**Two-way AGV with a lifting transfer deck**

**Who and why**
- Small factories and warehouses buy it through our dealers, who install and service it.
- It carries racks from below and hands boxes to stations beside the aisle, without turning round at dead ends.
- Volume: 200 vehicles a year.

**Racks**
- Up to 600 kg, with a flat underside 540 mm above the floor, 750 mm clear between the legs, and a code under the middle.
- Load centre up to 0.5 m above the underside and 100 mm off the middle along the direction of travel.
- Lift: 50 mm under full load, within 3 s.

**Boxes**
- Up to 50 kg, 560 mm wide and 400 to 500 mm long.
- Taken from and given to either side, at stations 460 to 495 mm high, within 3 s.
- A box may press with 400 N along its path and 500 N sideways.

**Driving**
- At least 1 m/s laden, in both directions.
- Turns on the spot within a 1.2 m circle.
- Keeps its drive on floors with 10 mm dips and ridges.
- Follows floor codes and magnetic tape.
- At most 250 kg empty, for the dealers' tail lifts.

**Power**
- 48 V, to suit the chargers on site.
- 4 hours of work, then recharged within 1.5 hours.
- The docks' brushes press on the vehicle's side, 50 and 80 mm above the floor. A hand charger must also fit.

**Safety and service**
- ISO 3691-4, in dry indoor halls with people on foot.
- The lifting deck must not crush a hand.
- A dealer's fitter changes the battery with hex keys and unplugs nothing but the battery.

**Design reasoning**

**1. What the racks and aisles fix**

The vehicle must be lower than 540 mm, narrower than 750 mm and able to spin within 1.2 m. I settle on 518 high, 670 wide and about 1,009 long. The farthest point from the centre is the bumper's corner at 519, so it sweeps a 1,037 circle.

The hard case is a rack with its centre 0.5 m up and 100 off the middle, during a stop. I set the stop ramp at 0.8 m/s², and size the parts for 1.2, the most that the brakes may give.

**2. Two driven wheels in the middle**

Two wheels on one axis drive both ways and spin on the spot. Steered drive wheels would add sideways travel, but boxes already cross on the deck, and each steered wheel needs a second axis.

- Each wheel has a 750 W servo and a 25:1 planetary reducer: 3000 / 25 = 120 rpm, or 1.26 m/s on a 200 mm tyre.
- Stopping 800 kg takes 800 × 0.8 × 0.1 / 2 = 32 N m a wheel. The drive gives 54 rated and 130 peak.
- The dished hub reaches over the reducer's nose, whose taper rollers carry the wheel.

**3. Grip without springs**

Corner casters would lift the drive wheels out of a dip. Springs are the usual cure. To give 29% of the laden weight they must push with 0.29 × 800 × 9.81 = 2.3 kN, but the empty vehicle weighs only 2.0 kN and would stand on its drive wheels. Ballast goes against the mass limit.

So each side gets a rocker that carries a drive wheel and a rear caster. It turns 3° each way, enough for ridges and dips of 13. The body stands on the front casters and the rockers' shaft.

The shaft lies 190 behind the middle. At 100, the offset rack would have no lever left to hold the front down. At 190, rack and body hold with about 1,520 N m. The offset takes 600 × 9.81 × 0.1 = 589, and braking takes 600 per m/s². The front casters stay down to 931 / 600 = 1.55 m/s².

- A rocker carries about 3.7 kN at worst. It acts on the 30 mm C45 shaft 48 outside the girder's middle: 178 N m, or about 77 MPa at the keeper's slot.
- The wheel lies 49 outside the boss's middle and the caster 33 inside, so their moments nearly cancel in the bushes.
- The casters see up to 2.9 kN of their 3.4 kN rating. Their twin wheels roll round the swivel instead of scrubbing.

**4. A lift in 119 mm of height**

That is the room between lift plate and deck floor. A scissor with 380 mm arms and 60 mm of closed rise would need 6.5 kN / tan 9° = 41 kN from its actuator. Four ball screw jacks push straight up instead.

- The worst jack carries about 3.0 kN of its 5 kN, with the rack offset and braking.
- One 400 W servo drives all four through 5:1, 2:1 and a 5 mm lead. It needs 6,500 × 0.005 / (2π × 10) = 0.52 N m before losses, and gives 1.27.
- Four 20 mm rods in 80 mm bushes take the side loads. The nuts float 1 mm each way, so the screws take none.
- One rod locates the deck, one clocks it in a slot, and two are tightened where their bushes put them.

**5. Belts that leave the middle open**

Rollers would cover the deck's centre, where a camera reads the rack's code. Two 25 mm belts, 511 apart, carry the box near its edges. Their tops move from 452 to 502, which covers every station.

- Belt drag is about 0.3 × 50 × 9.81 × 0.038 = 5.6 N m. The gearmotor gives 7 at 75 rpm, or 0.3 m/s; at 60 rpm a transfer would take 3.2 s. That is 55 W, or 3.8 A at 24 V if 60% reaches the belts, on a port fused at 5 A.
- Acetal rails 574 apart guide the 560 box with 7 a side, and flare at both mouths. They also carry the rack on rubber pads 66 above the belts.
- A sideways 500 N acts 62 above the deck, and the flat that the rail's bar stands on ends 7 outside its three M8 screws. Each sees 500 × 62 / 7 / 3 = 1.5 kN.
- A stop blade at each side rises 20 above the belts and sinks 1 below the deck's top.

The deck ribs must be deep over the jacks but duck under the belts to 19 mm. That makes them the most stressed pieces, so they are S355, 10 thick, with R25 at the step. At 6 thick the step would see an estimated 312 MPa with the load 135 off, only 1.1 against yield. At 10 it sees 312 × 6 / 10 = 187 MPa, or 1.9, with room for braking and for the estimate's error.

**6. People around it**

- A laser scanner at each end looks 3° down. Its beam is at 198 over the bumper, so a 200 mm lying test piece is seen anywhere in its stopping field.
- From full speed, the stop takes 0.19 m of response and 1.26² / 1.6 = 0.99 m of ramp, inside a 1.5 m field.
- The skirt closes to 3 mm above the top cover. A switching edge lies just inside it, so a hand under the skirt rests on the switch.
- Stop buttons, scanners, bumpers and deck edge have their own inputs on a safety controller, which takes the drives' torque off.

**7. Battery, charging and cables**

The 48 V, 26 Ah battery slides out sideways through a corner door, by the end that carries its five plugs. Copper contacts at 50 and 80 above the floor meet the dock through a relay that stays open until docked. A socket behind the other panel takes the hand charger.

The wheel motors' leads have slack loops to grommets in the lift plate. The deck's 6 mm cable hangs in a U: 196 hang free, and the top of the stroke takes 192.

**8. Making 200 a year**

- Frame, rockers and deck frame: laser-cut S235, 4 to 12 thick, bent where needed, welded and powder-coated. Only the deck's ribs are S355, and the rockers' bosses are turned. The ribs' welds stop 15 short of the arches over the jacks, so the nuts' washers lie flat. The deck's eight seats are machined in one set-up after welding, which keeps nuts and rods parallel.
- Steel covers and most brackets: DC01, laser-cut and bent or rolled.
- Noses and top cover: 3 mm ABS, vacuum-formed, because they curve two ways. Slopes and draft release them from raised tools.
- Shafts and hubs are turned. Rails are routed from acetal. Belt beds and rail supports are sawn from aluminium bar.
- Bought: motors, reducers, jacks, casters, tyres, bearings, belts, chain, battery, drives, scanners, sensors and safety edges.

**9. Assembly and service**

1. Weld and coat the frame; fit the rocker shaft and its keeper.
2. Fit the base's sensors, boards and breaker.
3. Slide the finished rockers onto the shaft from the sides; add the casters.
4. Build the lift on its plate, level the nuts, clamp the couplings and lower it in.
5. Fit drives, consoles, tray and harness, then end covers and top cover.
6. Lay on the deck frame, tighten the rods with the deck down, and lower in the conveyor.
7. Close the deck, fit the rails, slide in the battery, and fit noses and side panels.

**10. Check against the brief**

- Rack fit: met; 22 under the rack and 40 a side.
- 600 kg, offset and braking: the front casters stay down on the 0.8 m/s² ramp and the jacks hold, by calculation. To be tested: the front casters when the brakes fall in at speed without the ramp and the rack is offset to the rear, the tyres' grip with the rack offset to the front, and the ribs' step, estimated at 187 MPa with the load 135 off. Missed: a stop on the brakes alone, as they aren't chosen. They must slide at 32 to 48 N m a wheel, or 0.8 to 1.2 m/s², so the front stays down. Through 25:1 that is 1.3 to 1.9 N m at the motor, and each brake must take 800 × 1.26² / 4 = 318 J from full speed.
- Lift: met for the deck's stroke, 50 mm in 2.5 s. The first 22 close the gap, so the rack itself rises 28; the buyer must say whether that is enough, or the stroke must grow.
- Box sizes and station heights: met; belts 452 to 502. Transfer within 3 s: not shown yet. The sum below passes narrowly, and only if the station draws the box over the last 110 as fast as the belts; to be timed. If it runs over, the stops must sink faster. The stop must first be down (28 / 40 = 0.7 s), getting up to speed costs 0.1 s, and moving a 500 mm box clear of the rails' ends takes 585 / 300 = 2.0 s, 2.8 s in all.
- 400 N and 500 N: the blade and the rail's screws hold by calculation. At its tip, 400 N gives the blade 400 × 40 / (62 × 4² / 6) = 97 MPa of about 210, and a screw's 1.5 kN compares with over 15 for an M8 of class 8.8. The stop actuator's side load is to be tested.
- Speed: met, 1.26 m/s. Turning circle: met, 1,037 mm.
- Floor: met for gentle dips and ridges, up to 13 mm; missed for a sharp 10 mm ridge, which I don't claim laden. Can the buyer grind or ramp such ridges? Larger caster wheels would raise the shelves and push the consoles into the scanners' beams.
- Floor codes, rack code and tape: sensors fitted for all three; reading and tracking to be tested.
- Mass: estimated at 202 kg; to be weighed.
- 48 V: met. Run time: 1,248 Wh allows 312 W on average; to be tested. Recharge: 26 / 25 = 1.04 h before taper; to be tested.
- Dock: met, with contacts at 50 and 80. Hand charger: an SB50 plug fits; the buyer must say whether the site's chargers have one.
- ISO 3691-4: missed as set, since the scanners' fields span only the vehicle's width and the rack is over 750 wide. They must span the rack too, and then be tested.
- Hand protection: to be tested on the way down; missed on the way up. Nothing senses a hand in the 22 between rail pads and rack, so that gap needs a sensor, or the lift a safe force limit until it touches the rack.
- Battery change: met; eight screws, two key sizes, five plugs.

Trade-offs I accept:
- With 29% of the weight on the drive wheels, grip limits braking to about 1.5 m/s² at a friction of 0.6 with the rack centred. With it offset to the front, the tyres give no more than 1.2, and a ramp of 1.2 would leave nothing to spare. So the ramp is 0.8, with a field of 1.5 m: 0.19 + 1.26² / 1.6 = 1.18 m. Both apply laden or empty, as the scanners' fields don't follow the load.
- Laden, I expect a 5 mm sill to need about 0.3 m/s.
- The bumper is only 10 deep, so it guards only slow docking; elsewhere the scanner does.
- The belts have no brake.
- Work on the lift needs the deck off.

**11. Still to do**

The model that follows lacks the chosen brakes, a cure for sharp ridges, a hand guard under the rack and fields as wide as the rack. All five steps hold up its release.

1. Load the deck off-centre and measure the ribs' step.
2. Choose the brakes, and test stops with the rack offset each way, on the ramp and on the brakes alone.
3. Check the gearmotor's size and current on a sample, and time a transfer.
4. Get the buyer's answers on ridges, the rack's rise, station speed and charger plug.
5. Guard the gap under the rack, and widen the fields.

design.py (build123d, millimetres) builds the pieces and their assembly, and ends with product, the parts list, where each made piece names the folder of its shop programs. Its other words: bodies: what moves as one, the first standing still; joins: how the copies of a body hold; joints: a tree, each at 0 in the pose drawn; stops: copies that meet at the end of a range; couples: gears, screws, belts and cables; rolls: how it runs on the floor; cables: drawn only; order: each copy with the way it comes from, and how far; show: about six seconds of the product at work; along: threaded on before the wire is fixed; carries: the load of its use; yearly: how many are made in a year; spec: the ratings, loads, sizes and flows of such a product; drives: what moves each axis; tools: tool points with their payload. Part 1 of 4:

FILE: design.py
"""Two-way hybrid navigation AGV with a lifting transfer deck. x along the body, y across, z up."""

from collections import defaultdict
from math import acos, asin, atan2, cos, degrees, radians, sin, sqrt, tan

from build123d import *


# ---- Threads: pitch, clearance hole, and the heads of ISO 4762 and ISO 7380 (across, high, key)
PITCH = {3: 0.5, 4: 0.7, 5: 0.8, 6: 1, 8: 1.25}
CLEAR = {3: 3.4, 4: 4.5, 5: 5.5, 6: 6.6, 8: 9}
CAP_HEAD = {3: (5.5, 3, 2.5), 4: (7, 4, 3), 5: (8.5, 5, 4), 6: (10, 6, 5), 8: (13, 8, 6)}
BUTTON_HEAD = {3: (5.7, 1.65, 2), 4: (7.6, 2.2, 2.5), 5: (9.5, 2.75, 3), 8: (14, 4.4, 5)}
LEAD_IN = 0.5
EDGE_BREAK = 0.4  # on the cut edges of base plate and covers, before they are coated
RUN = 0.05  # play of a running or pilot fit, taken off the shaft
PRESS, BUSH_PRESS, TYRE_PRESS = 0.015, 0.04, 0.09  # bearing seats; wrapped bushes; the tyre's seat, which the knurl raises further
HEAVY_WASHER = (21, 8.4, 4)  # DIN 7349 M8
SKIN = 2  # covers
BRACKET, STOUT_BRACKET = 3, 4  # as thick as the M3 or M4 threads that they hold
WELD_NUT = {4: (9, 3.5, 6, 0.5), 8: (14, 6.5, 10.5, 0.9)}  # DIN 929: across, high, the sheet's hole, collar

# ---- Body
BASE_Z, PLATE_T = 27, 8
BASE_TOP = BASE_Z + PLATE_T
BASE_CORNER, BASE_R, BASE_BOW = (318, 166), 150, 18  # corner centre and radius, half angle of the bowed end
WHEEL_NOTCH, LOBE_NOTCH, NOTCH_R = (105, 222), (55, 194), 12  # half length, inner edge
BUMPER_FROM, BUMPER_W, BUMPER_Z, BUMPER_H = 345, 10, 25, 9
LEAD_SLOT, LEAD_SLOT_X = 10, 455  # way for the bumper's lead
CORNER, CORNER_R, SEAM = (297, 140), 153, 22  # the nose meets the corner at this angle
SIDE_Y = CORNER[1] + CORNER_R
WALL_TOP, WALL_GAP = 309, 1  # end covers and side panels come out under the top cover's rim
WALL_H = WALL_TOP - BASE_TOP
LAP_X, LAP_L, LAP_W, LAP_UP = 260, 26, 26, 40  # laps behind the side panel and the nose
PANEL_X, PANEL_LIP = 287, 16
PANEL_SCREW = (272, 300)
PANEL_TAB_X, PANEL_TAB, PANEL_TAB_HOLE = 254, (7, 6), 8.5
CHARGE_X, CHARGE_SLOT = 221, (52, 16)  # way in for the hand charger's plug
RIB_T, RIB_FROM, RIB_W = 4, 262, 22
TOP_RIB_Z, TOP_RIB_FROM, TOP_RIB_W = 292, 282, 52
RIB_SCREW_R, RIB_SCREW_ANGLE, RIB_SCREW_X, DRIVER_HOLE = 138, 35, 273, 12  # behind the nose and the side panel
SHELL, NOSE_PAINT = 3, 0.1  # formed covers; filler and paint under the screw heads
NOSE_LAND, NOSE_TOP, NOSE_SLOPE, NOSE_SHOULDER, NOSE_SCREW = 30, 310, 10, 18, 15
BEAD_Z, BEAD_R, BEAD_PROUD, BEAD_BOW = 102, 20, 6, 350
SCAN_TOP, SCAN_END, SCAN_SILL, WINDOW_R = 243, (188, 225), (118, 188), 10  # the slot deepens from its ends (y, z) to a level sill
CONSOLE_WINDOW, CONSOLE_Z = (240, 52), 143
DOOR_ZS, DOOR_ANGLE, DOOR_LAP = (104, 272), 52, (20, 6)  # the battery's way out, in the far front corner; the door's lap in mm and degrees
DOOR_SCREW_ANGLES, DOOR_SCREW_OFF = (54, 85), 10
SONAR_Y, SONAR_Z, SONAR_HOLE = 150, 132, 24
TOP_SIZE, TOP_R, TOP_Z, TOP_H, TOP_SHOULDER, TOP_DRAFT = (930, 600), 140, 311, 16, 12, 5
# A switching edge lies on the top cover all round, just inside the deck's skirt: a finger that reaches under the skirt lies on it.
EDGE_PLAY, EDGE_R, EDGE_LEAD_Y, EDGE_LEAD_HOLE = 2, 12, 220, 10
TOP_SCREW, TOP_PAD, TOP_POST_L, TOP_WASHER = (122, 153), (420, 130), 100, (15, 5.3, 2)
CEILING = TOP_Z + TOP_H - SHELL
PAD_H = CEILING - TOP_RIB_Z - RIB_T

# ---- Frame
BULKHEAD_X, BULKHEAD_T, BULKHEAD_Y, BULKHEAD_LIP, BULKHEAD_R = 238, 6, 258, 48, 8
BULKHEAD_WINDOW, BULKHEAD_WINDOW_AT = (110, 52), (85, 152)
BULKHEAD_GROMMET = (45, 68)
GROMMET_HOLE, GROMMET_BORE, GROMMET_LIP = 40, 32, 2
SHELF_Z, SHELF_T = 98, 10
SHELF_TOP = SHELF_Z + SHELF_T
SHELF_EDGE = [(BULKHEAD_X, BULKHEAD_Y), (345, BULKHEAD_Y), (398, 212), (436, 165)]
SHELF_WINDOW, SHELF_WINDOW_X = (160, 164), 332
REAR_SHELF_EDGE = [(BULKHEAD_X, 117), (400, 117), (400, 140), (SHELF_EDGE[-1][0], 140)]  # it leaves room for the rockers
WEB_L, WEB_YS, MOUSE_HOLE = 100, (90, 253), 10
GIRDER_Y, GIRDER_OPENING, GIRDER_WINDOW, GIRDER_WINDOW_AT = 160, (120, 106), (110, 116), (-146, 122)
LIFT_PLATE_Z, LIFT_PLATE_Y = 214, 285
LIFT_PLATE_TOP = LIFT_PLATE_Z + PLATE_T
LIFT_PLATE_SCREW_X, LIFT_PLATE_SCREW_YS = 208, (188, 240)
LIFT_GROMMET = (-118, 62)
CASTER_AT, CASTER_PLATE, CASTER_HOLES, CASTER_WELL = (335, 175), 100, 80, 148
CASTER_D, CASTER_W, CASTER_CROWN, CASTER_TRACK = 75, 25, 3, 27  # twin crowned wheels roll round the swivel and do not scrub
CASTER_TRAIL, CASTER_RACE, CASTER_PLATE_T, CASTER_AXLE = 30, 70, 7, 12

# ---- Drive modules
WHEEL_D, WHEEL_W, WHEEL_Y, HUB_D = 200, 50, 257, 170
AXLE_Z = WHEEL_D / 2
HUB_DISH, HUB_WEB, HUB_PILOT, HUB_CIRCLE = 150, 12, 40, 62
MOTOR_PLATE_Y, MOTOR_PLATE_T = 212, 12  # outer face
MOTOR_PLATE_LOBE = 74
REDUCER_D, REDUCER_BACK, REDUCER_FLANGE, REDUCER_CIRCLE, REDUCER_NOSE, REDUCER_OUT = 100, 34, (140, 10), 122, 40, 46
WHEEL_RATIO = 25
WHEEL_MOTOR = dict(frame=80, length=130, pilot=70, circle=90, screw=6, shaft=19, out=30)  # 80 mm servo flange
LIFT_MOTOR = dict(frame=60, length=140, pilot=50, circle=70, screw=5, shaft=14, out=28)  # 60 mm servo flange
MOTOR_FLANGE_T = 8

# ---- Rockers
# One a side carries the drive wheel and the rear caster, and follows ridges and dips of 13. The body stands on the front casters and the shaft.
# With 600 kg centred 0.5 m over the raised rails, 1520 N m hold it down against 600 N m per m/s2, so the front casters stay down to 2.5 m/s2.
# 29% of the weight is on the drive wheels: at a friction of 0.6 the tyres give 1.5 m/s2 either way, and at 0.8 they slide before the body lifts.
# At 1.2 m/s2, the most that the brakes may give, the load's centre may lie 135 off the middle. The stop ramp is 0.8.
PIVOT, ROCK = (190, 110), 3  # x and z of the shaft; degrees each way
HORN_XS, FOOT_X = (0, 30), 85  # the stops: the motor plate's horn meets the lift plate, its foot the base plate
WELL_SHIFT = 5  # the rear casters swing to and fro with the rockers
PIVOT_D, PIVOT_PLAY, PIVOT_THREAD, END_FLOAT = 30, 0.2, 18, 0.2
PIVOT_BUSH, PIVOT_BUSH_FLANGE = (34, 26), (42, 2)  # ISO 3547, flanged
SHIM_T = 1  # DIN 988, picked to give the end float
BOSS_D, BOSS_L = 45, 84
BOSS_Y = GIRDER_Y + BULKHEAD_T / 2 + SHIM_T + PIVOT_BUSH_FLANGE[1]  # inner end
PIVOT_END = BOSS_Y + BOSS_L + PIVOT_BUSH_FLANGE[1] + END_FLOAT
SADDLE_R, SADDLE_PLAY = 36, 0.3  # motor plate and caster arm ring the boss
ARM_Y, ARM_NECK, ARM_TIP = 178, 248, (375, 12)
ARM_ZS = (PIVOT[1] - SADDLE_R, PIVOT[1] + SADDLE_R)
ARM_SLOT_YS, ARM_SLOT_PLAY = (167, 200), 6  # the rear bulkhead's slot begins; its lower edge ends
PLATFORM = CASTER_PLATE + 4
KEEPER, KEEPER_HOLES, KEEPER_DEPTH = (64, 20), 44, 3  # holds the shaft, after DIN 15058
KEEPER_AT = (PIVOT[0], PIVOT[1] + PIVOT_D / 2 - KEEPER_DEPTH + KEEPER[1] / 2)
KEEPER_Y = GIRDER_Y - BULKHEAD_T

# ---- Lift
STROKE, OVERRUN, SCREW_LEAD, LIFT_RATIO, JACK_RATIO = 50, 2, 5, 5, 2
JACK_AT, JACK_FOOT, JACK_HOLES, JACK_BOX, JACK_SHAFT_Z = (190, 125), (90, 10), 74, (60, 64), 32
LINE_Z = LIFT_PLATE_TOP + JACK_SHAFT_Z
SHAFT_D, SHAFT_FLAT, FLAT_L, STUB_OUT = 12, 1, 14, 56
SPLITTER_L = 105
COUPLING_D, COUPLING_L, COUPLING_GAP, COUPLING_SCREW = 30, 40, 12, 13
CLAMP_AT, CLAMP_SEAT, CLAMP_SLIT = (-COUPLING_SCREW, 10.5), 4, 1.5
LINK_L = 2 * (JACK_AT[0] - STUB_OUT - COUPLING_GAP)
BALL_SCREW_D, BALL_SCREW_TOP = 20, 396
NUT_D, NUT_L, NUT_FLANGE, NUT_FLATS, NUT_CIRCLE = 36, 51, (58, 10), 44, 47  # SFU2005, six plain holes
NUT_PLATE, NUT_PLATE_FROM = (60, 36.6), 8  # a tapped half ring under each side of the flange
# One rod locates the deck in a bored hole and one clocks it in a slot; the other two are tightened where their bushes put them.
# The deck rests on the ball nuts, which float on sleeves. All eight seats are faced in one set-up after welding.
FLOAT, SEAT_DEPTH, NUT_SEAT, ROD_SEAT = 1, 0.5, 62, 26  # FLOAT: each way; the seats' depth is also the nuts' end play
NUT_SLEEVE = (10, 6.4, PLATE_T)
SLEEVE_ROOM = NUT_SLEEVE[0] + 2 * FLOAT
ROD_D, ROD_L, ROD_SPIGOT, ROD_SPIGOT_L, ROD_THREAD = 20, 179.5, 12, 6, 18
POST_AT = (165, 235)
BUSH_D, BUSH_L, BUSH_FLANGE, BUSH_CIRCLE, BUSH_PLAY = 32, 80, (42, 8), 43, 0.1  # polymer-lined, in the sizes of LMK20LUU
COLLAR_D = 34
SWITCH_AT, SWITCH_ZS, SWITCH_BRACKET, SWITCH_FOOT = (62, -82), (19, 63), (30, 80), 34  # the switches trip 3 before each end
FLAG_W, FLAG_L, FLAG_FOOT, FLAG_GAP = 30, 103, 26, 12
DECK_CABLE_AT, DECK_CABLE_D, LOOP_W, LOOP_Z, GLAND_D, GLAND_H = (-10, -80), 6, 50, 252, 16, 22  # the loop's half circle begins at LOOP_Z
CLIP_UP, CLIP_W, CLIP_T, CLIP_REACH, CABLE_BRACKET = 63, 10, 1.5, 11, (30, 30, 72)
CLIP_AT = (DECK_CABLE_AT[0] - LOOP_W, DECK_CABLE_AT[1])
CABLE_BRACKET_AT = (CLIP_AT[0] - CLIP_REACH, CLIP_AT[1] + DECK_CABLE_D / 2 + CLIP_T)
TOP_NUT_HOLE, TOP_POST_HOLE, TOP_WINDOW, TOP_WINDOW_AT = NUT_FLANGE[0] + 8, ROD_D + 8, (190, 48), (-32, -82)

# ---- Deck
DECK_X, DECK_Y, SKIRT_Z, DECK_TOP = 326, 287, 330, 445
DECK_H = DECK_TOP - SKIRT_Z
FLOOR_Z = 341
FLOOR_TOP, SEAT_Z = FLOOR_Z + PLATE_T, FLOOR_Z + SEAT_DEPTH
FLOOR_WINDOWS = [(135, 0, 140, 110), (-5, 84, 150, 50), (-185, 0, 46, 150), (0, -190, 180, 70), (-20, 205, 140, 50)]
DECK_RIB_T, DECK_RIB_H, DECK_RIB_LOW, DECK_RIB_SLOPE = 10, 87, 19, (215, 233)  # over the nuts, and under the belts to the walls
DECK_RIB_TOP_R, DECK_RIB_FOOT_R = 10, 25  # at the two ends of the slope
DECK_RIB_ARCH, DECK_RIB_GROMMET, DECK_RIB_WINDOW = (28, 58), (125, 38), (140, 40)
DECK_WALL_T, DECK_WALL_LIP = 4, 272
DECK_PLAY = 1  # a side, between the welded frame and the covers' returns
FLOOR_X, FLOOR_Y = DECK_X - SKIN - DECK_PLAY - DECK_WALL_T, DECK_Y - 2 * SKIN
EDGE_X, EDGE_Y = FLOOR_X - EDGE_PLAY, DECK_Y - SKIN - EDGE_PLAY
EDGE_LEAD = (EDGE_X - BUMPER_H / 2, EDGE_LEAD_Y)
DECK_SEAM_Y, DECK_SEAM, DECK_PLATE_X = 160, 3, 212
DECK_SCREW_X, DECK_SCREW_OFF = 200, 25
DECK_RETURN, DECK_RETURN_Y, DECK_RETURN_ZS = 56, 250, (358, 378)
RETURN_SHIM = (36, 40)  # it fills the play under a return's screws; two if the frame is narrow, none if it is wide
CAMERA_HOLE = 75
STOP_NOTCH, STOP_NOTCH_Z, TRACK_END = 84, 394, 268
GAP_SLOT, GAP_AT = (30, 13), (-74, 386)
LINK_WINDOW, LINK_AT, LINK_DEPTH = (43, 33), (106, 354), 24
LOAD_NOTCH, LOAD_X = (32, 10), -130
RAIL_X, RAIL_W, RAIL_H, RAIL_L, RAIL_FLARE = 287, 60, 72, 670, (48, 62)
RAIL_SCREW_X, RAIL_SCREW_PITCH, RAIL_BORE = 308, 175, 17
RAIL_PAD, RAIL_PAD_R, RAIL_PAD_PROUD, RAIL_PAD_PLAY = (50, 540, 6), 8, 1, 0.3  # rubber: it holds the load up to 0.6 g
RAIL_RECESS = RAIL_PAD[2] + SKIN - RAIL_PAD_PROUD  # the pad is bonded to a steel strip
RAIL_TOP = DECK_TOP + RAIL_H + RAIL_PAD_PROUD
PAYLOAD = 600  # kg: a rack that stands on both rails
SLEEVE, SLEEVE_HOLE = (12, 8.4, 30), 12.5  # the rails' screws clamp steel, not acetal
BAR = (30, 35)  # aluminium stock of rail supports and belt beds
SUPPORT_L, SUPPORT_IN, POCKET_R = 444, 2, 10
RAIL_SENSOR_Y, RAIL_SENSOR, RAIL_SENSOR_HOLES, RAIL_SENSOR_THREAD, RAIL_NOTCH = -14, (7, 16, 26), 18, 11, (8, 18)
BLADE_W, BLADE_H, BLADE_T, BLADE_FOOT, BLADE_Y, BLADE_Z, BLADE_STROKE = 62, 40, 4, 24, 280, 432, 28
BLADE_SCREW, STOP_ROD, STOP_ROD_X = (12, 17), 10, 22
STOP_CASE, STOP_EAR_X, STOP_EAR_Y, YOKE_T = (80, 34), 48, 266, 8

# ---- Conveyor
BELT_X, BELT_W, BELT_T, PULLEY_Y, PULLEY_Z = 255.5, 25, 2.2, 225, 412
PULLEY_D, PULLEY_TEETH, PULLEY_W, PULLEY_FLANGE = 75.6, 48, 28, (79, 1)  # T5
CHAIN_PITCH, CHAIN_ROLLER, CHAIN_W, CHAIN_H, CHAIN_LINKS = 9.525, 6.35, 8.5, 8.2, 30  # ISO 606 06B-1
SPROCKET_TEETH, SPROCKET_D, SPROCKET_W, SPROCKET_HUB, SPROCKET_L, SPROCKET_SCREW, SPROCKET_X = 15, 49.3, 5.3, 34, 25, 18, 110
SPROCKET_PITCH_D = CHAIN_PITCH / sin(radians(180 / SPROCKET_TEETH))
GUARD_W, GUARD_H, GUARD_SCREW_X, GUARD_SCREW_PITCH = 26, 6, 222, 230
GUARD_RAMP = 20  # degrees; both ends run down to the cover, so a low box rides up
NIP_Y, NIP_REACH = 256, 30  # fingers of the guard strip, 4 from the belt where it turns down
BEAM_X, BEAM_T, BEAM_Y, BEAM_TOP_X, BEAM_FOOT_X = 240, 5, 265, 190, 210
BEAM_SCREW_X, BEAM_SCREW_YS, BEAM_NOTCH, BEAM_SLOT = 220, (65, 172), (54, 42), (150, 28)
TENSION, THRUST_RING = 8, (18, 6.4, 10)
TENSION_BLOCK, TENSION_BLOCK_Y, TENSION_HOLES = (32, 10, 12), -198, 20
BED_L, BED_SCREW_PITCH, BED_SCREW_Z, BED_THREAD = 360, 130, 425, 15
BED_Z = PULLEY_Z + PULLEY_D / 2 - BAR[1]
BELT_SHAFT_L = 2 * BELT_X + PULLEY_W
FLANGE_BEARING_HOLES, FLANGE_BEARING_FOOT, FLANGE_BEARING_L, FLANGE_BEARING_GRUB = 48, 5.5, 17, 14.3  # KFL001
BEARING_D, BEARING_W, BEARING_RING = 32, 10, 18.4  # 6201
CIRCLIP_GROOVE, CIRCLIP_T = (33.7, 1.3), 1.2  # DIN 472 for 32
AXLE_COLLAR = 18
AXLE_COLLAR_L = BELT_X - BEARING_W / 2 - BEAM_X
GEARMOTOR_X, GEARMOTOR_Z, GEARMOTOR_D, GEARMOTOR_L, GEARMOTOR_PILOT, GEARMOTOR_CIRCLE = 96, 387, 52, 150, 26, 40
CHAIN_CENTRES = (CHAIN_LINKS - SPROCKET_TEETH) * CHAIN_PITCH / 2
CHAIN_RISE = degrees(asin((PULLEY_Z - GEARMOTOR_Z) / CHAIN_CENTRES))
GEARMOTOR_Y = PULLEY_Y - CHAIN_CENTRES * cos(radians(CHAIN_RISE))
GEARMOTOR_BRACKET, GEARMOTOR_BRACKET_YS, GEARMOTOR_SCREW = (58, 84), (134, 258), (46, 44)
GEARMOTOR_BRACKET_Y = sum(GEARMOTOR_BRACKET_YS) / 2

# ---- Electrics
CONSOLE_X, CONSOLE_Y, CONSOLE_H, CONSOLE_FOOT, CONSOLE_SCREW = 445, 167, 70, 32, (422, 125)
SLOT_PLATE_FROM, SLOT_PLATE_Y, SLOT_PLATE_H, SLOT_PLATE_SCREW = 412, 188, 66, (424, 70)
BUTTON_YS, BUTTON_HOLE, SONAR_D = (-88, 68, 102), 22.5, 18  # 22 mm panel buttons
DISPLAY, DISPLAY_CUT, DISPLAY_HOLES, DISPLAY_Y = (100, 46), (80, 38), 90, -6
SCANNER_X, SCANNER_W, SCANNER_FOOT, SCANNER_BASE, SCANNER_HEAD = 431, 80, 4, 42, 40
# The beam leaves at z = 202 and is at 198 over the bumper, so it meets the 200 mm lying test piece of ISO 3691-4 at any distance.
SCAN_TILT, SCANNER_SPACER = 3, (12, 5.3, 22)  # degrees down; it reaches the floor at 3.8 m
SCANNER_MOUNT_X, SCANNER_HOLES = 415, (24, 50)
CAMERA_Z, CAMERA_BOX, CAMERA_HOOD, CAMERA_FLANGE, CAMERA_HOLES = 150, (60, 45), (82, 92), (60, 86, 4), (44, 74)
HAT_X, HAT_FOOT, HAT_SCREW, CAMERA_WELL = 56, 28, (74, 28), 96
TAPE_X, TAPE_SLOT, TAPE_HOLES, TAPE_DROP = 388, (22, 124), 142, 16
TAPE_WINDOW, TAPE_MOUNT, TAPE_MOUNT_HOLES = (64, 172), (44, 204, 6), 190  # aluminium holds the sensor over 20 clear of steel
SPEAKER_AT, SPEAKER_HOLES, SPEAKER_WELL = (-150, -110), 54, 50
BAY_X, CONTACTOR_AT, RADIO_AT = 314, (-293, -228), (-293, -181)
ANTENNA, ANTENNA_AT, ANTENNA_PORT = (20, 100, 5), (-365, -110), (-24, -12)  # under the ABS top cover, ahead of the deck and 30 clear of steel
BATTERY, BATTERY_AT, BATTERY_HOLES = (136, 360, 160), (-311, 45), (76, 380)  # it slides out along +y, by the end that has its handle and plugs
BATTERY_HANDLE, BATTERY_HANDLE_X, BATTERY_PLUG_X = (20, 32, 130), -18, 18
STUD_HEAD, STUD_SHOULDER, STUD_THREAD = (11, 2.7), (7, 4.2), 7  # DIN 923 M5: two hold the battery's far foot, two guide it
STUD_YS, STUD_PLAY = (100, 175), 1
TRAY, TRAY_HOLES, TRAY_SPACER = (142, 380), (88, 210), (12, 45)  # it stands clear over the rockers
TRAY_TOP = SHELF_TOP + TRAY_SPACER[1] + STOUT_BRACKET
BOARD, BOARD_T, BOARD_HOLES, BOARD_SPACER = (90, 150), 1.6, (80, 140), (6, 8)
BOARD_ROW, BOARD_PITCH, BOARD_BUS, BOARD_MOTOR, PLUG_H = 36, 15.5, (0, -67), (-36, -48), 7
BOARD_X, DECK_BOARD_AT = 305, (-112, -13)
CHARGE_SOCKET, CHARGE_SOCKET_Y, CHARGE_SOCKET_HOLES = (35, 48, 16), -266, 19  # SB50
CHARGE_BLOCK, CHARGE_BLOCK_X, CHARGE_SCREWS, CHARGE_PROUD = (120, 60, 20), -175, 100, 1  # holds the contacts for the dock's brushes, through the far panel
CONTACT, CONTACT_PITCH, CONTACT_HOLES, CONTACT_LEAD = (110, 20, 6), 30, 60, (12, 8)
CONTACT_RAMP, CONTACT_TIP = 30, 1  # degrees; the brushes wipe on from either end
CHARGE_BLOCK_Y = SIDE_Y + SKIN + CHARGE_PROUD - CHARGE_BLOCK[2] / 2
EYE, EYE_HOLES, EYE_UP, EYE_BRACKET = (11, 20, 31), 24, 37, (26, 22, 56)
EYE_Y, LOAD_Y = 270, DECK_SEAM_Y - LOAD_NOTCH[1] / 2  # the load sensor looks up through the middle of its opening
SOCKET_L = 6
UNIT_FOOT, UNIT_EAR = 4, 13
UNITS = {  # length over the ears, width, height, spacing of the screws across (0: one an ear)
    "Servo drive": (150, 80, 36, 56),
    "Controller": (140, 140, 52, 110),
    "Converter": (140, 64, 42, 0),
    "Safety controller": (140, 76, 70, 0),
    "Terminal strip": (140, 34, 28, 0),
    "Bus block": (110, 36, 30, 0),
    "Breaker": (96, 46, 46, 0),
    "Contactor": (96, 46, 62, 0),
    "Charge relay": (96, 46, 54, 0),
    "Radio": (96, 46, 28, 0),
}
DRIVE_Y, BUS_AT, CHARGE_RELAY_AT = 242, (45, 72), (-140, 196)
BREAKER_AT = (-178, -265)  # the isolator stands right behind the side panel
TRAY_YS = {"Converter": -152, "Terminal strip": -75, "Controller": 22, "Safety controller": 151}

X, Y, Z = Vector(1, 0, 0), Vector(0, 1, 0), Vector(0, 0, 1)
CUT = Mode.SUBTRACT


# ---- Patterns
def grid(dx, dy, at=(0, 0)):
    """The corners of a rectangle dx by dy, or a pair if one of them is 0."""
    return [(at[0] + x, at[1] + y) for x in sorted({-dx / 2, dx / 2}) for y in sorted({-dy / 2, dy / 2})]


def four(at):
    return grid(2 * at[0], 2 * at[1])


def polar(r, angle, at=(0, 0)):
    return (at[0] + r * cos(radians(angle)), at[1] + r * sin(radians(angle)))


def ring(d, count, start=45, at=(0, 0)):
    return [polar(d / 2, start + 360 * k / count, at) for k in range(count)]


def both_ends(points):
    """The points, and the same again turned half round the vehicle's middle."""
    return [*points, *((-x, -y) for x, y in points)]


def row(x, pitch):
    return [(x, -pitch), (x, 0), (x, pitch)]


def rocked(point, angle):
    """Where a point of a rocker stands once its wheel has gone down by that angle."""
    v = Vector(point[0] - PIVOT[0], point[1] - PIVOT[1]).rotate(Axis.Z, angle)
    return (PIVOT[0] + v.X, PIVOT[1] + v.Y)


def touch(point, centre, r, side):
    """Where the tangent from a point meets a circle; side is 1 or -1."""
    v = Vector(point) - Vector(centre)
    return polar(r, degrees(atan2(v.Y, v.X) + side * acos(r / v.length)), centre)


def unit_holes(name, at=(0, 0), across=False):
    length, _, _, pair = UNITS[name]
    return grid(pair, length - UNIT_EAR, at) if across else grid(length - UNIT_EAR, pair, at)


RIB_SCREWS = [(x, s * y) for x, y in (polar(RIB_SCREW_R, RIB_SCREW_ANGLE, CORNER), (RIB_SCREW_X, CORNER[1] + RIB_SCREW_R)) for s in (-1, 1)]
LIFT_PLATE_SCREWS = [(LIFT_PLATE_SCREW_X, s * y) for y in LIFT_PLATE_SCREW_YS for s in (-1, 1)]
GEARBOX_SCREWS = [p for at in [*four(JACK_AT), (JACK_AT[0], 0)] for p in grid(JACK_HOLES, JACK_HOLES, at)]
MASTER_POST, CLOCK_POST, *FREE_POSTS = four(POST_AT)
BATTERY_FEET = grid(*BATTERY_HOLES, BATTERY_AT)
BATTERY_SCREWS = BATTERY_FEET[1::2]
BATTERY_STUDS = BATTERY_FEET[::2] + [(BATTERY_AT[0] - (BATTERY[0] + STUD_HEAD[0]) / 2 - STUD_PLAY, y) for y in STUD_YS]
BUSH_SCREWS = [p for at in four(POST_AT) for p in ring(BUSH_CIRCLE, 4, at=at)]
NUT_SCREWS = [p for at in four(JACK_AT) for p in ring(NUT_CIRCLE, 4, at=at)]
NUT_HOLES = ring(NUT_CIRCLE, 4) + grid(0, NUT_CIRCLE)
KEEPER_SCREWS = grid(KEEPER_HOLES, 0, KEEPER_AT)
BEAM_SCREWS = [(BEAM_SCREW_X, s * y) for y in BEAM_SCREW_YS for s in (-1, 1)]
CONTACT_SCREWS = grid(CONTACT_HOLES, CONTACT_PITCH)
CONTACT_LEADS = both_ends([(CONTACT_LEAD[0], CONTACT_PITCH / 2)])
DRIVE_SCREWS = both_ends(unit_holes("Servo drive", (0, DRIVE_Y))) + unit_holes("Servo drive", (-JACK_AT[0], 0), True)
SWITCH_SCREWS = grid(0, 16, (SWITCH_AT[0] + SWITCH_FOOT - 9, SWITCH_AT[1]))
FLAG_X = SWITCH_AT[0] - FLAG_GAP
FLAG_SCREWS = grid(0, 16, (FLAG_X - FLAG_FOOT + 8, SWITCH_AT[1]))
EYE_SCREWS = grid(0, 11, (-EYE_BRACKET[0] + 8, 0))
GAP_EYE_AT = (GAP_AT[0] - EYE[0] / 2, -EYE_Y)
LOAD_EYE_AT = (LOAD_X - EYE[0] / 2, LOAD_Y)
LINK_SCREWS = grid(30, 0, (LINK_AT[0], -DECK_Y + SKIN + LINK_DEPTH + 9))
STOP_SCREWS = grid(2 * STOP_EAR_X, 0, (0, STOP_EAR_Y))
GEARMOTOR_SCREWS = [(x, GEARMOTOR_BRACKET_Y + y) for x, y in row(GEARMOTOR_X + GEARMOTOR_SCREW[0], GEARMOTOR_SCREW[1])]
CABLE_BRACKET_SCREWS = grid(16, 0, (CABLE_BRACKET_AT[0], CABLE_BRACKET_AT[1] + CABLE_BRACKET[0] - 8))
PLATE_SCREWS = four((DECK_SCREW_X, DECK_SEAM_Y - DECK_SCREW_OFF))
SEAM_AT = polar(CORNER_R, SEAM, CORNER)
SEAM_PLANE = Plane((*SEAM_AT, 0), x_dir=(*polar(1, SEAM - 90), 0), z_dir=(*polar(1, SEAM), 0))  # x along the lap, y down
LAP_ZS = (LAP_UP, WALL_H - LAP_UP)
WALL_MID = BASE_TOP + WALL_H / 2
DOOR_SCREWS = [  # on the skin's outside, in its own frame, which lies upside down in that corner
    Plane((*polar(CORNER_R, a), WALL_MID - z), z_dir=(*polar(1, a), 0))
    for a in DOOR_SCREW_ANGLES
    for z in (DOOR_ZS[0] - DOOR_SCREW_OFF, DOOR_ZS[1] + DOOR_SCREW_OFF)
]
SCAN_SLOT = [(SCAN_END[0], SCAN_TOP), SCAN_END, SCAN_SILL]
SCAN_SLOT += [(-y, z) for y, z in SCAN_SLOT[::-1]]
NOSE_R = (SEAM_AT[1] - NOSE_LAND * cos(radians(SEAM))) / sin(radians(SEAM))
NOSE_CENTRE = SEAM_AT[0] + NOSE_LAND * sin(radians(SEAM)) - NOSE_R * cos(radians(SEAM))
NOSE_SCREWS = [
    ((x, s * y, BASE_TOP + z), (*polar(1, s * SEAM), 0))
    for x, y in [polar(SHELL, SEAM, polar(NOSE_SCREW, SEAM - 90, SEAM_AT))]
    for s in (-1, 1)
    for z in LAP_ZS
]


def on_top(name, *ports, d=12):
    """Sockets in up to three rows on a unit's lid."""
    length, width, height, _ = UNITS[name]
    rows = -(-len(ports) // 7)
    count = -(-len(ports) // rows)
    step = 5 * ((length - 2 * UNIT_EAR - d - 2) // (5 * max(count - 1, 1)))
    spots = [((k % count - (count - 1) / 2) * step, (k // count - (rows - 1) / 2) * 5 * (width // (5 * rows))) for k in range(len(ports))]
    return {port: ((x, y, height), Z, d) for port, (x, y) in zip(ports, spots)}


def servo_sockets(frame, length, **_):
    return {"encoder": ((frame / 2, 0, 12 - length), X, 14), "power": ((frame / 2, 0, 46 - length), X, 18)}


SOCKETS = {  # piece: {socket: (foot, direction, diameter)}; each takes a keyed plug
    "Servo drive": on_top("Servo drive", "supply", "control", "safety", "encoder", "motor", d=16),
    "Controller": on_top("Controller", "left", "right", "lift", "camera", "battery", "supply", "bus", "safety", "radio", "speaker"),
    "Converter": on_top("Converter", "in", "out"),
    "Safety controller": on_top(
        "Safety controller",
        *("right", "lift", "status", "supply", "scanner1"),
        *("left", "coil", "key", "reset1", "stop1"),
        *("scanner2", "stop2", "reset2", "bumper2", "bumper1"),
    )
    | {"edge": ((0, UNITS["Safety controller"][1] / 2, 40), Y, 12)},
    "Terminal strip": on_top("Terminal strip", "deck", "front", "rear", "bus", "controller", "safety", "in"),
    "Bus block": on_top("Bus block", "in", "lift", "left", "right", d=16),
    "Breaker": on_top("Breaker", "in", "controls", "drives", d=16),
    "Contactor": on_top("Contactor", "in", "coil", "out", d=16),
    "Charge relay": on_top("Charge relay", "plus", "minus", "coil", "out", d=13),
    "Radio": on_top("Radio", "data") | {"antenna": ((*ANTENNA_PORT, UNITS["Radio"][2]), Z, 6.35)},  # RP-SMA
    "Antenna": {"lead": ((0, -ANTENNA[1] / 2, -ANTENNA[2] / 2), -Y, 4)},
    "Battery": {
        port: ((BATTERY_PLUG_X, BATTERY[1] / 2, z), Y, d)
        for port, z, d in (("out", 27, 20), ("charge", 57, 16), ("service", 87, 16), ("data", 127, 12), ("switch", 147, 10))
    },
    "Charge socket": {"lead": ((0, CHARGE_SOCKET[1] / 2, CHARGE_SOCKET[2] / 2), Y, 12)},
    "Wheel motor": servo_sockets(**WHEEL_MOTOR),
    "Lift motor": servo_sockets(**LIFT_MOTOR),
    "Gearmotor": {"lead": ((0, 0, -GEARMOTOR_L), -Z, 12)},
    "Stop actuator": {"lead": ((0, BLADE_Y + 4 - STOP_CASE[1], 20), -Y, 10)},
    "Camera": {"lead": ((CAMERA_BOX[0] / 2, 0, 25), X, 12)},
    "Scanner": {"safety": ((-15, SCANNER_W / 2, -15), Y, 12), "bus": ((-15, -SCANNER_W / 2, -15), -Y, 12)},
    "Tape sensor": {"lead": ((0, 30, 16), Z, 10)},
    "Speaker": {"lead": ((0, 0, 26), Z, 10)},
    "Stop button": {"lead": ((0, 0, -24), -Z, 8)},
    "Push button": {"lead": ((0, 0, -24), -Z, 8)},
    "Brake key": {"lead": ((0, 0, -24), -Z, 8)},
    "Display": {"lead": ((0, 0, -18), -Z, 8)},
    "Sonar": {"lead": ((0, 0, -20), -Z, 8)},
    "Lift switch": {"lead": ((0, 0, 16), Z, 6)},
    "Gap sensor": {"lead": ((EYE[0] / 2, EYE[1] / 2, -8), Y, 6)},
    "Load sensor": {"lead": ((EYE[0] / 2, -EYE[1] / 2, -8), -Y, 6)},
    "Rail sensor": {"lead": ((-RAIL_SENSOR[0] / 2, 0, -RAIL_SENSOR[2] / 2), -Z, 5)},
    "Data link": {"lead": ((0, LINK_DEPTH, 10), Y, 8)},
    "Bumper": {"lead": ((BASE_CORNER[0] + BASE_R + 26, 0, 5), -X, 6)},
    "Deck edge": {"lead": ((*EDGE_LEAD, 0), -Z, 6)},
}
CAN_PORTS = {f"J{k + 3}": (-BOARD_ROW, (k - 0.5) * BOARD_PITCH) for k in range(4)}
DEVICE_PORTS = {f"J{k + 7}": (BOARD_ROW, (k - 3.5) * BOARD_PITCH) for k in range(8)}
BOARD_PORTS = {"J1": BOARD_BUS, "J2": BOARD_MOTOR} | CAN_PORTS | DEVICE_PORTS


# ---- Features, used inside BuildPart
def block(xs, ys, zs, mode=Mode.ADD, r=0):
    """A block between two values on each axis, with upright edges rounded by r."""
    (x0, x1), (y0, y1), (z0, z1) = (sorted(v) if isinstance(v, tuple) else (-v / 2, v / 2) for v in (xs, ys, zs))
    with BuildSketch(Plane.XY.offset(z0)) as outline:
        with Locations(((x0 + x1) / 2, (y0 + y1) / 2)):
            RectangleRounded(x1 - x0, y1 - y0, r) if r else Rectangle(x1 - x0, y1 - y0)
    extrude(outline.sketch, amount=z1 - z0, dir=Z, mode=mode)


def rounds(d, points, start, end, plane=Plane.XY, mode=Mode.ADD):
    """Round bosses at points of a plane, from start to end along its normal."""
    with BuildSketch(plane.offset(start)) as circles:
        with Locations(*points):
            Circle(d / 2)
    extrude(circles.sketch, amount=end - start, dir=plane.z_dir, mode=mode)


def bores(d, points, start, end, plane=Plane.XY):
    rounds(d, points, start, end, plane, CUT)


def turned(profile, plane=Plane.XY, mode=Mode.ADD):
    """Revolves (diameter, height) points about the plane's normal."""
    with BuildSketch(Plane.XZ) as half:
        Polygon(*((d / 2, z) for d, z in profile), align=None)
    revolve(plane.location * half.sketch, Axis(plane.origin, plane.z_dir), mode=mode)


def stepped(*steps, grow=0.0, plane=Plane.XY, mode=Mode.ADD):
    """A shaft of (diameter, from, to) steps; grown by a gap, it is the room that the shaft turns in."""
    for d, start, end in steps:
        rounds(d + 2 * grow, [(0, 0)], start - grow, end + grow, plane, mode)


def tapped(d, depth, at, way):
    """A blind thread, with three pitches of core hole and the drill's point under it."""
    core, floor = d - PITCH[d], depth + 3 * PITCH[d]
    turned([(0, 0), (d, 0), (d, depth), (core, depth), (core, floor), (0, floor + 0.3 * core)], Plane(at, z_dir=way), CUT)


def folded(points, t, width, plane=Plane.XZ, r=None):
    """Sheet of thickness t, bent along a middle line with inside radius r."""
    with BuildSketch() as section:
        with BuildLine():
            FilletPolyline(*points, radius=(r or t) + t / 2)
        trace(line_width=t)
    extrude(plane * section.sketch, amount=width / 2, both=True)


def angle(foot, height, t, width):
    """An angle whose outer corner is the origin: upright along +z, foot along +x (or -x if negative)."""
    side = t / 2 if foot > 0 else -t / 2
    folded([(foot, t / 2), (side, t / 2), (side, height)], t, width)


def ramps(end, tip, slope, along):
    """Slopes the top at both ends of a strip down to the thickness tip."""
    for way in (along, -along):
        split(bisect_by=Plane(way * end + Z * tip, z_dir=way * sin(radians(slope)) + Z * cos(radians(slope))), keep=Keep.BOTTOM)


def sockets(name):
    for foot, way, d in SOCKETS[name].values():
        stepped((d, -1, SOCKET_L), plane=Plane(foot, z_dir=way))


def flat_on(start, end):
    """The flat for a set screw, on top of a shaft that lies along x."""
    block((start, end), SHAFT_D, (SHAFT_D / 2 - SHAFT_FLAT, SHAFT_D), CUT)


def bowed(corner, r, bow):
    """A plan with straight sides, round corners and bowed ends."""
    x, y = polar(r, bow, corner)
    tip = x + y * tan(radians(bow / 2))
    with BuildSketch() as plan:
        with BuildLine():
            Line((-corner[0], corner[1] + r), (corner[0], corner[1] + r))
            RadiusArc((corner[0], corner[1] + r), (x, y), r)
            RadiusArc((-x, y), (-corner[0], corner[1] + r), r)
            mirror(about=Plane.XZ)
            ThreePointArc((x, y), (tip, 0), (x, -y))
            ThreePointArc((-x, y), (-tip, 0), (-x, -y))
        make_face()
    return plan.sketch


def rib_plan(width, start):
    """A U inside both corner skins."""
    with BuildSketch() as plan:
        for inset, mode in ((0, Mode.ADD), (width, CUT)):
            r = CORNER_R - SKIN - inset
            seam = polar(r, SEAM, CORNER)
            chord = polar(LAP_L, SEAM - 90, polar(CORNER_R - SKIN, SEAM, CORNER))[0] - inset
            end = (chord, seam[1] - (chord - seam[0]) / tan(radians(SEAM)))
            with BuildLine():
                Line((start, CORNER[1] + r), (CORNER[0], CORNER[1] + r))
                RadiusArc((CORNER[0], CORNER[1] + r), seam, r)
                Line(seam, end)
                mirror(about=Plane.XZ)
                Line(end, (end[0], -end[1]))
                Line((start, CORNER[1] + r), (start, -CORNER[1] - r))
            make_face(mode=mode)
    return plan.sketch


def nose_form(wall):
    """The nose as formed and not yet trimmed: its outside (wall = SHELL) or its tool (wall = 0)."""
    r, low, back = NOSE_R + wall, BASE_TOP - 15, 30
    land = polar(r, SEAM, (NOSE_CENTRE, 0))
    rim = polar(NOSE_LAND + back, SEAM + 90, land)
    roof = Plane((SEAM_AT[0], 0, NOSE_TOP), z_dir=(sin(radians(NOSE_SLOPE)), 0, cos(radians(NOSE_SLOPE))))
    with BuildPart() as form:
        with BuildSketch(Plane.XY.offset(low)):
            with BuildLine():
                ThreePointArc(land, (NOSE_CENTRE + r, 0), (land[0], -land[1]))
                Polyline(land, rim, (rim[0] - back, rim[1]), (rim[0] - back, -rim[1]), (rim[0], -rim[1]), (land[0], -land[1]))
            make_face()
        extrude(amount=NOSE_TOP + back - low)
        split(bisect_by=roof.offset(wall - SHELL), keep=Keep.BOTTOM)
        fillet([e for e in form.faces().sort_by(Axis.Z)[-1].edges() if e.center().X > rim[0] + 1], NOSE_SHOULDER - SHELL + wall)
        crest = NOSE_CENTRE + NOSE_R + SHELL + BEAD_PROUD
        with BuildSketch(Plane.XZ):
            with Locations((crest - BEAD_R, BEAD_Z)):
                Circle(BEAD_R - SHELL + wall)
        revolve(axis=Axis((crest - BEAD_BOW, 0, 0), Z), revolution_arc=360)
        split(bisect_by=Plane.YZ.offset(rim[0] + 5))
    return form.part


def top_form(wall):
    """The top cover as formed and not yet trimmed: its outside (wall = SHELL) or its tool (wall = 0)."""
    skirt = 8
    inset = SHELL - wall - skirt * tan(radians(TOP_DRAFT))
    with BuildPart() as form:
        with BuildSketch(Plane.XY.offset(-skirt)):
            RectangleRounded(TOP_SIZE[0] - 2 * inset, TOP_SIZE[1] - 2 * inset, TOP_R - inset)
        extrude(amount=skirt + TOP_H - SHELL + wall)
        draft(form.faces().filter_by(Plane.XY, reverse=True), Plane.XY.offset(-skirt), TOP_DRAFT)
        fillet(form.faces().sort_by(Axis.Z)[-1].edges(), TOP_SHOULDER - SHELL + wall)
    return form.part


# ---- Frame
def make_base_plate():
    with BuildPart() as part:
        with BuildSketch() as plan:
            add(bowed(BASE_CORNER, BASE_R, BASE_BOW))
            for half, inner in (WHEEL_NOTCH, LOBE_NOTCH):
                with Locations(*grid(0, 2 * inner + 200)):
                    RectangleRounded(2 * half, 200, 6, mode=CUT)
            fillet([v for v in plan.vertices() if abs(v.X) < WHEEL_NOTCH[0] + 1 and abs(v.Y) > SIDE_Y], NOTCH_R)
            with Locations(*grid(2 * LEAD_SLOT_X + 100, 0)):
                SlotOverall(100, LEAD_SLOT, mode=CUT)
            with Locations(*grid(2 * TAPE_X, 0)):
                RectangleRounded(*TAPE_WINDOW, 10, mode=CUT)
            with Locations(*four(CASTER_AT)[2:]):
                SlotCenterToCenter(2 * WELL_SHIFT, CASTER_WELL, mode=CUT)
        extrude(amount=PLATE_T)
        for d, points in [
            (CASTER_WELL, four(CASTER_AT)[:2]),
            (CAMERA_WELL, [(0, 0)]),
            (SPEAKER_WELL, [SPEAKER_AT]),
            (PANEL_TAB_HOLE, four((PANEL_TAB_X, SIDE_Y + SKIN / 2))),
            (6, grid(CHARGE_SCREWS, 0, (CHARGE_BLOCK_X, CHARGE_BLOCK_Y))),
            (5, both_ends(RIB_SCREWS) + four(HAT_SCREW)),
            (4, grid(2 * TAPE_X, TAPE_MOUNT_HOLES) + grid(SPEAKER_HOLES, SPEAKER_HOLES, SPEAKER_AT)),
            (4, unit_holes("Breaker", BREAKER_AT) + unit_holes("Charge relay", CHARGE_RELAY_AT)),
            (3, both_ends(grid(*BOARD_HOLES, (BOARD_X, 0))) + grid(CHARGE_SOCKET_HOLES, 0, (CHARGE_X, CHARGE_SOCKET_Y))),
        ]:
            bores(d, points, 0, PLATE_T)
    return part.part


def make_bulkhead():
    height = LIFT_PLATE_Z - BASE_TOP
    with BuildPart() as part:
        middle, top = -BULKHEAD_T / 2, height - BULKHEAD_T / 2
        folded([(middle, 0), (middle, top), (-BULKHEAD_LIP, top)], BULKHEAD_T, 2 * BULKHEAD_Y, r=BULKHEAD_R)
        with BuildSketch(Plane.YZ):
            with Locations(*grid(2 * BULKHEAD_WINDOW_AT[0], 0, (0, BULKHEAD_WINDOW_AT[1] - BASE_TOP))):
                RectangleRounded(*BULKHEAD_WINDOW, 20)
            with Locations(*grid(2 * BULKHEAD_GROMMET[0], 0, (0, BULKHEAD_GROMMET[1] - BASE_TOP))):
                Circle(GROMMET_HOLE / 2)
        extrude(amount=-BULKHEAD_T, mode=CUT)
        bores(6, [(x - BULKHEAD_X, y) for x, y in LIFT_PLATE_SCREWS], height - BULKHEAD_T, height)
    return part.part


def make_rear_bulkhead():
    """The caster arms go into its slots from the side."""
    low, high = (z + s * ARM_SLOT_PLAY - BASE_TOP for z, s in zip(ARM_ZS, (-1, 1)))
    inner, ear = ARM_SLOT_YS
    with BuildPart() as part:
        add(make_bulkhead())
        with BuildSketch(Plane.YZ) as slots:
            Polygon((inner, low), (ear, low), (ear, 0), (BULKHEAD_Y, 0), (BULKHEAD_Y, high), (inner, high), align=None)
            fillet(slots.vertices().group_by(Axis.X)[0], BULKHEAD_T / 2)
            mirror(about=Plane.YZ)
        extrude(amount=BULKHEAD_T, both=True, mode=CUT)
    return part.part


def make_girder():
    """It runs from bulkhead to bulkhead, holds the rockers' shaft and bears the lift plate beside the jacks."""
    end, lip, under, c = BULKHEAD_X - BULKHEAD_T, BULKHEAD_X - BULKHEAD_LIP - 2, LIFT_PLATE_Z - BULKHEAD_T, MOUSE_HOLE
    half = [(end - c, BASE_TOP), (end, BASE_TOP + c), (end, under - c), (end - c, under), (lip, under), (lip, LIFT_PLATE_Z)]
    with BuildPart() as part:
        with BuildSketch():
            Polygon(*half, *((-x, z) for x, z in half[::-1]), align=None)
            with Locations((0, AXLE_Z)):
                RectangleRounded(*GIRDER_OPENING, 10, mode=CUT)
            with Locations(GIRDER_WINDOW_AT):
                RectangleRounded(*GIRDER_WINDOW, 20, mode=CUT)
        extrude(amount=BULKHEAD_T / 2, both=True)
        bores(PIVOT_D + PIVOT_PLAY, [PIVOT], -BULKHEAD_T, BULKHEAD_T)
        bores(6, KEEPER_SCREWS, -BULKHEAD_T, BULKHEAD_T)
    return part.part


def shelf_plan(edge, r):
    with BuildSketch() as plan:
        Polygon(*((x, -y) for x, y in edge), *edge[::-1], align=None)
        fillet(plan.vertices().filter_by_position(Axis.X, BULKHEAD_X + 1, CONSOLE_X), r)
        with Locations((SHELF_WINDOW_X, 0)):
            RectangleRounded(*SHELF_WINDOW, 8, mode=CUT)
    return plan.sketch


def make_shelf():
    """It lies at the front, turned half round."""
    turn = lambda points: [(-x, -y) for x, y in points]
    with BuildPart() as part:
        extrude(shelf_plan(SHELF_EDGE, 15), amount=SHELF_T, dir=Z)
        for s in (-1, 1):
            bores(8, grid(CASTER_HOLES, CASTER_HOLES, (CASTER_AT[0], s * CASTER_AT[1])), 0, SHELF_T)
        bores(4, turn(unit_holes("Contactor", CONTACTOR_AT) + unit_holes("Radio", RADIO_AT)), 0, SHELF_T)
        bores(5, turn(BATTERY_SCREWS + BATTERY_STUDS) + grid(0, 2 * CONSOLE_SCREW[1], (CONSOLE_SCREW[0], 0)), 0, SHELF_T)
    return part.part


def make_rear_shelf():
    with BuildPart() as part:
        extrude(shelf_plan(REAR_SHELF_EDGE, 8), amount=SHELF_T, dir=Z)
        bores(5, grid(*TRAY_HOLES, (BAY_X, 0)) + grid(0, 2 * CONSOLE_SCREW[1], (CONSOLE_SCREW[0], 0)), 0, SHELF_T)
    return part.part


def make_web():
    with BuildPart() as part:
        with BuildSketch() as plan:
            Rectangle(WEB_L, SHELF_Z - BASE_TOP, align=Align.MIN)
            chamfer(plan.vertices().group_by(Axis.X)[0], MOUSE_HOLE)
        extrude(amount=BULKHEAD_T / 2, both=True)
    return part.part

def make_lift_plate():
    with BuildPart() as part:
        block(2 * BULKHEAD_X, 2 * LIFT_PLATE_Y, (0, PLATE_T), r=12)
        block(150, 70, (0, PLATE_T), CUT, r=20)
        for s in (-1, 1):
            block(200, (s * 108, s * 152), (0, PLATE_T), CUT, r=20)
        for d, points in [
            (GROMMET_HOLE, both_ends([LIFT_GROMMET])),
            (ROD_D + 2, four(POST_AT)),
            (CLEAR[6] + 0.9, both_ends(LIFT_PLATE_SCREWS)),  # wide for M6: takes up 0.75 of the weldment's scatter
            (6, GEARBOX_SCREWS),
            (5, BUSH_SCREWS + four(TOP_SCREW)),
            (4, DRIVE_SCREWS + SWITCH_SCREWS + CABLE_BRACKET_SCREWS + unit_holes("Bus block", BUS_AT)),
        ]:
            bores(d, points, 0, PLATE_T)
    return part.part


# ---- Covers
def make_corner_skin():
    """Turned upside down it serves the other hand, so its laps and holes are the same above and below."""
    r, middle = CORNER_R - SKIN / 2, WALL_H / 2
    with BuildPart() as part:
        with BuildSketch(Plane.XY.offset(-middle)):
            with BuildLine():
                Line((LAP_X - CORNER[0], r), (0, r))
                RadiusArc((0, r), polar(r, SEAM), r)
                Line(polar(r, SEAM), polar(LAP_L, SEAM - 90, polar(r, SEAM)))
            trace(line_width=SKIN)
        extrude(amount=WALL_H)
        lap = Plane((*polar(CORNER_R, SEAM), 0), SEAM_PLANE.x_dir, SEAM_PLANE.z_dir)
        with BuildSketch(lap):
            with Locations((4, 0)):
                Rectangle(LAP_L, WALL_H, align=(Align.MIN, Align.CENTER))
            with Locations(*((4, z - middle) for z in LAP_ZS)):
                Rectangle(LAP_L, LAP_W, align=(Align.MIN, Align.CENTER), mode=CUT)
            with Locations(*grid(0, WALL_H)):
                Rectangle(8, 2 * (LAP_UP - LAP_W / 2), align=(Align.MIN, Align.CENTER))
        extrude(amount=-SKIN, mode=CUT)
        bores(WELD_NUT[4][2], [(NOSE_SCREW, z - middle) for z in LAP_ZS], -SKIN, 0, lap)
        bores(WELD_NUT[4][2], grid(0, 2 * (PANEL_SCREW[1] - BASE_TOP - middle), (PANEL_SCREW[0] - CORNER[0], 0)), -CORNER_R, SKIN - CORNER_R, Plane.XZ)
    return part.part


def door_skin_blank():
    """A corner skin with a notch, open towards the side panel, for the battery."""
    low, high = (WALL_MID - z for z in DOOR_ZS[::-1])
    edge, back = polar(2 * CORNER_R, DOOR_ANGLE), LAP_X - CORNER[0]
    with BuildPart() as part:
        add(make_corner_skin())
        with BuildSketch(Plane.XY.offset(low)):
            Polygon((back, 0), (0, 0), edge, (back, edge[1]), align=None)
        extrude(amount=high - low, mode=CUT)
    return part.part


def make_door_skin():
    with BuildPart() as part:
        add(door_skin_blank())
        for seat in DOOR_SCREWS:
            bores(WELD_NUT[4][2], [(0, 0)], -2 * SKIN, SKIN, seat)
    return part.part


def door_blank():
    """It lies on the door skin, flush with the side panel."""
    r, (lap, beyond) = CORNER_R + SKIN / 2, DOOR_LAP
    with BuildPart() as part:
        with BuildSketch(Plane.XY.offset(WALL_MID - DOOR_ZS[1] - lap)):
            with BuildLine():
                Line((PANEL_X + WALL_GAP - CORNER[0], r), (0, r))
                RadiusArc((0, r), polar(r, DOOR_ANGLE - beyond), r)
            trace(line_width=SKIN)
        extrude(amount=DOOR_ZS[1] - DOOR_ZS[0] + 2 * lap)
    return part.part


def make_battery_door():
    with BuildPart() as part:
        add(door_blank())
        for seat in DOOR_SCREWS:
            bores(CLEAR[5], [(0, 0)], -SKIN, 2 * SKIN, seat)
    return part.part


def make_bottom_rib():
    with BuildPart() as part:
        extrude(rib_plan(RIB_W, RIB_FROM), amount=RIB_T, dir=Z)
        bores(CLEAR[5], RIB_SCREWS, 0, RIB_T)
    return part.part


def make_top_rib():
    with BuildPart() as part:
        extrude(rib_plan(TOP_RIB_W, TOP_RIB_FROM), amount=RIB_T, dir=Z)
        bores(DRIVER_HOLE, RIB_SCREWS[:2], 0, RIB_T)
        bores(CLEAR[5], grid(*SCANNER_HOLES, (SCANNER_MOUNT_X, 0)), 0, RIB_T)
    return part.part


def make_nose():
    with BuildPart() as part:
        add(nose_form(SHELL))
        add(nose_form(0), mode=CUT)
        block((SEAM_AT[0], 600), 2 * SEAM_AT[1] + WALL_GAP, (BASE_TOP + WALL_GAP, CEILING), Mode.INTERSECT)
        with BuildSketch(Plane.YZ.offset(SEAM_AT[0])) as windows:
            Polygon(*SCAN_SLOT[::-1], align=None)
            fillet(windows.vertices(), WINDOW_R)
            with Locations((0, CONSOLE_Z)):
                RectangleRounded(*CONSOLE_WINDOW, WINDOW_R)
            with Locations(*grid(2 * SONAR_Y, 0, (0, SONAR_Z))):
                Circle(SONAR_HOLE / 2)
        extrude(amount=100, mode=CUT)
        for at, way in NOSE_SCREWS:
            bores(CLEAR[5], [(0, 0)], -2 * SHELL, SHELL, Plane(at, z_dir=way))
    return part.part


def make_top_cover():
    with BuildPart() as part:
        add(top_form(SHELL))
        add(top_form(0), mode=CUT)
        split(bisect_by=Plane.XY)
        bores(TOP_NUT_HOLE, four(JACK_AT), 0, TOP_H)
        bores(TOP_POST_HOLE, four(POST_AT), 0, TOP_H)
        with BuildSketch(), Locations(TOP_WINDOW_AT):
            RectangleRounded(*TOP_WINDOW, WINDOW_R)  # for the deck's cable and the lift flag
        extrude(amount=TOP_H, mode=CUT)
        bores(CLEAR[6], four(TOP_SCREW), 0, TOP_H)
        bores(EDGE_LEAD_HOLE, [EDGE_LEAD], 0, TOP_H)
    return part.part


def side_panel(slot_x, slot):
    low = BASE_TOP + WALL_GAP
    height = WALL_TOP - low
    with BuildPart() as part:
        folded([(SKIN / 2, 0), (SKIN / 2, height - SKIN / 2), (PANEL_LIP, height - SKIN / 2)], SKIN, 2 * PANEL_X, Plane.YZ)
        for s in (-1, 1):
            block((s * (LAP_X - 6), s * PANEL_X), (0, PANEL_LIP), (height - 3 * SKIN, height), CUT)
            block((s * (LAP_X - 4), s * PANEL_X), (0, SKIN), (0, height))
            block((s * PANEL_TAB_X - PANEL_TAB[0] / 2, s * PANEL_TAB_X + PANEL_TAB[0] / 2), (0, SKIN), (-PANEL_TAB[1], 0))
        bores(CLEAR[5], grid(2 * PANEL_SCREW[0], 0, (0, PANEL_SCREW[1] - low)), -SKIN, 0, Plane.XZ)
        block((slot_x - slot[0] / 2, slot_x + slot[0] / 2), (0, SKIN), (0, slot[1]), CUT)
    return part.part


def make_charge_panel():
    return side_panel(CHARGE_X, CHARGE_SLOT)


def make_side_panel():
    return side_panel(-CHARGE_BLOCK_X, (CHARGE_BLOCK[0] + 4, CHARGE_BLOCK[1] + 1))


# ---- Rockers and drive wheels
def make_motor_plate():
    """The axle is its origin. Turned over, it serves the other side. Horn and foot slope so that they land flat."""
    pivot, t = (PIVOT[0], PIVOT[1] - AXLE_Z), MOTOR_PLATE_T / 2
    level = lambda x, z: (x, z - AXLE_Z)
    axle = rocked((0, AXLE_Z), ROCK)
    toe_x = axle[0] + sqrt(MOTOR_PLATE_LOBE**2 - (axle[1] - BASE_TOP) ** 2)
    toe, heel = (level(*rocked((x, BASE_TOP), -ROCK)) for x in (toe_x, FOOT_X))
    horn = [level(*rocked((x, LIFT_PLATE_Z), ROCK)) for x in HORN_XS]
    crest, back, under = touch(horn[0], (0, 0), MOTOR_PLATE_LOBE, 1), touch(horn[1], pivot, SADDLE_R, -1), touch(heel, pivot, SADDLE_R, 1)
    with BuildPart() as part:
        with BuildSketch():
            with BuildLine():
                Polyline(crest, *horn, back)
                ThreePointArc(back, polar(SADDLE_R, 0, pivot), under)
                Polyline(under, heel, toe)
                ThreePointArc(toe, (-MOTOR_PLATE_LOBE, 0), crest)
            make_face()
        extrude(amount=t, both=True)
        bores(BOSS_D + SADDLE_PLAY, [pivot], -t, t)
        bores(REDUCER_D, [(0, 0)], -t, t)
        chamfer(part.edges().filter_by(GeomType.CIRCLE).filter_by(lambda e: abs(e.radius - REDUCER_D / 2) < RUN), LEAD_IN)
        bores(8, ring(REDUCER_CIRCLE, 8, 22.5), -t, t)
    return part.part


def make_caster_arm():
    """It passes through the bulkhead and stands on the platform."""
    (low, high), (tip, tip_h), t = ARM_ZS, ARM_TIP, MOTOR_PLATE_T / 2
    step = CASTER_AT[0] - PLATFORM / 2
    under = [(PIVOT[0], low), (ARM_NECK, low), (step, SHELF_Z), (step, SHELF_TOP), (tip, SHELF_TOP)]
    with BuildPart() as part:
        with BuildSketch():
            with BuildLine():
                Polyline(*under, (tip, SHELF_TOP + tip_h), (PIVOT[0], high))
                ThreePointArc((PIVOT[0], high), polar(SADDLE_R, 180, PIVOT), under[0])
            make_face()
        extrude(amount=t, both=True)
        bores(BOSS_D + SADDLE_PLAY, [PIVOT], -t, t)
    return part.part


def make_caster_platform():
    with BuildPart() as part:
        block(PLATFORM, PLATFORM, (0, SHELF_T), r=10)
        bores(8, grid(CASTER_HOLES, CASTER_HOLES), 0, SHELF_T)
    return part.part


def make_rocker_boss():
    bore, c = PIVOT_BUSH[0], LEAD_IN
    with BuildPart() as part:
        turned([(bore, c), (bore + 2 * c, 0), (BOSS_D, 0), (BOSS_D, BOSS_L), (bore + 2 * c, BOSS_L), (bore, BOSS_L - c)])
    return part.part
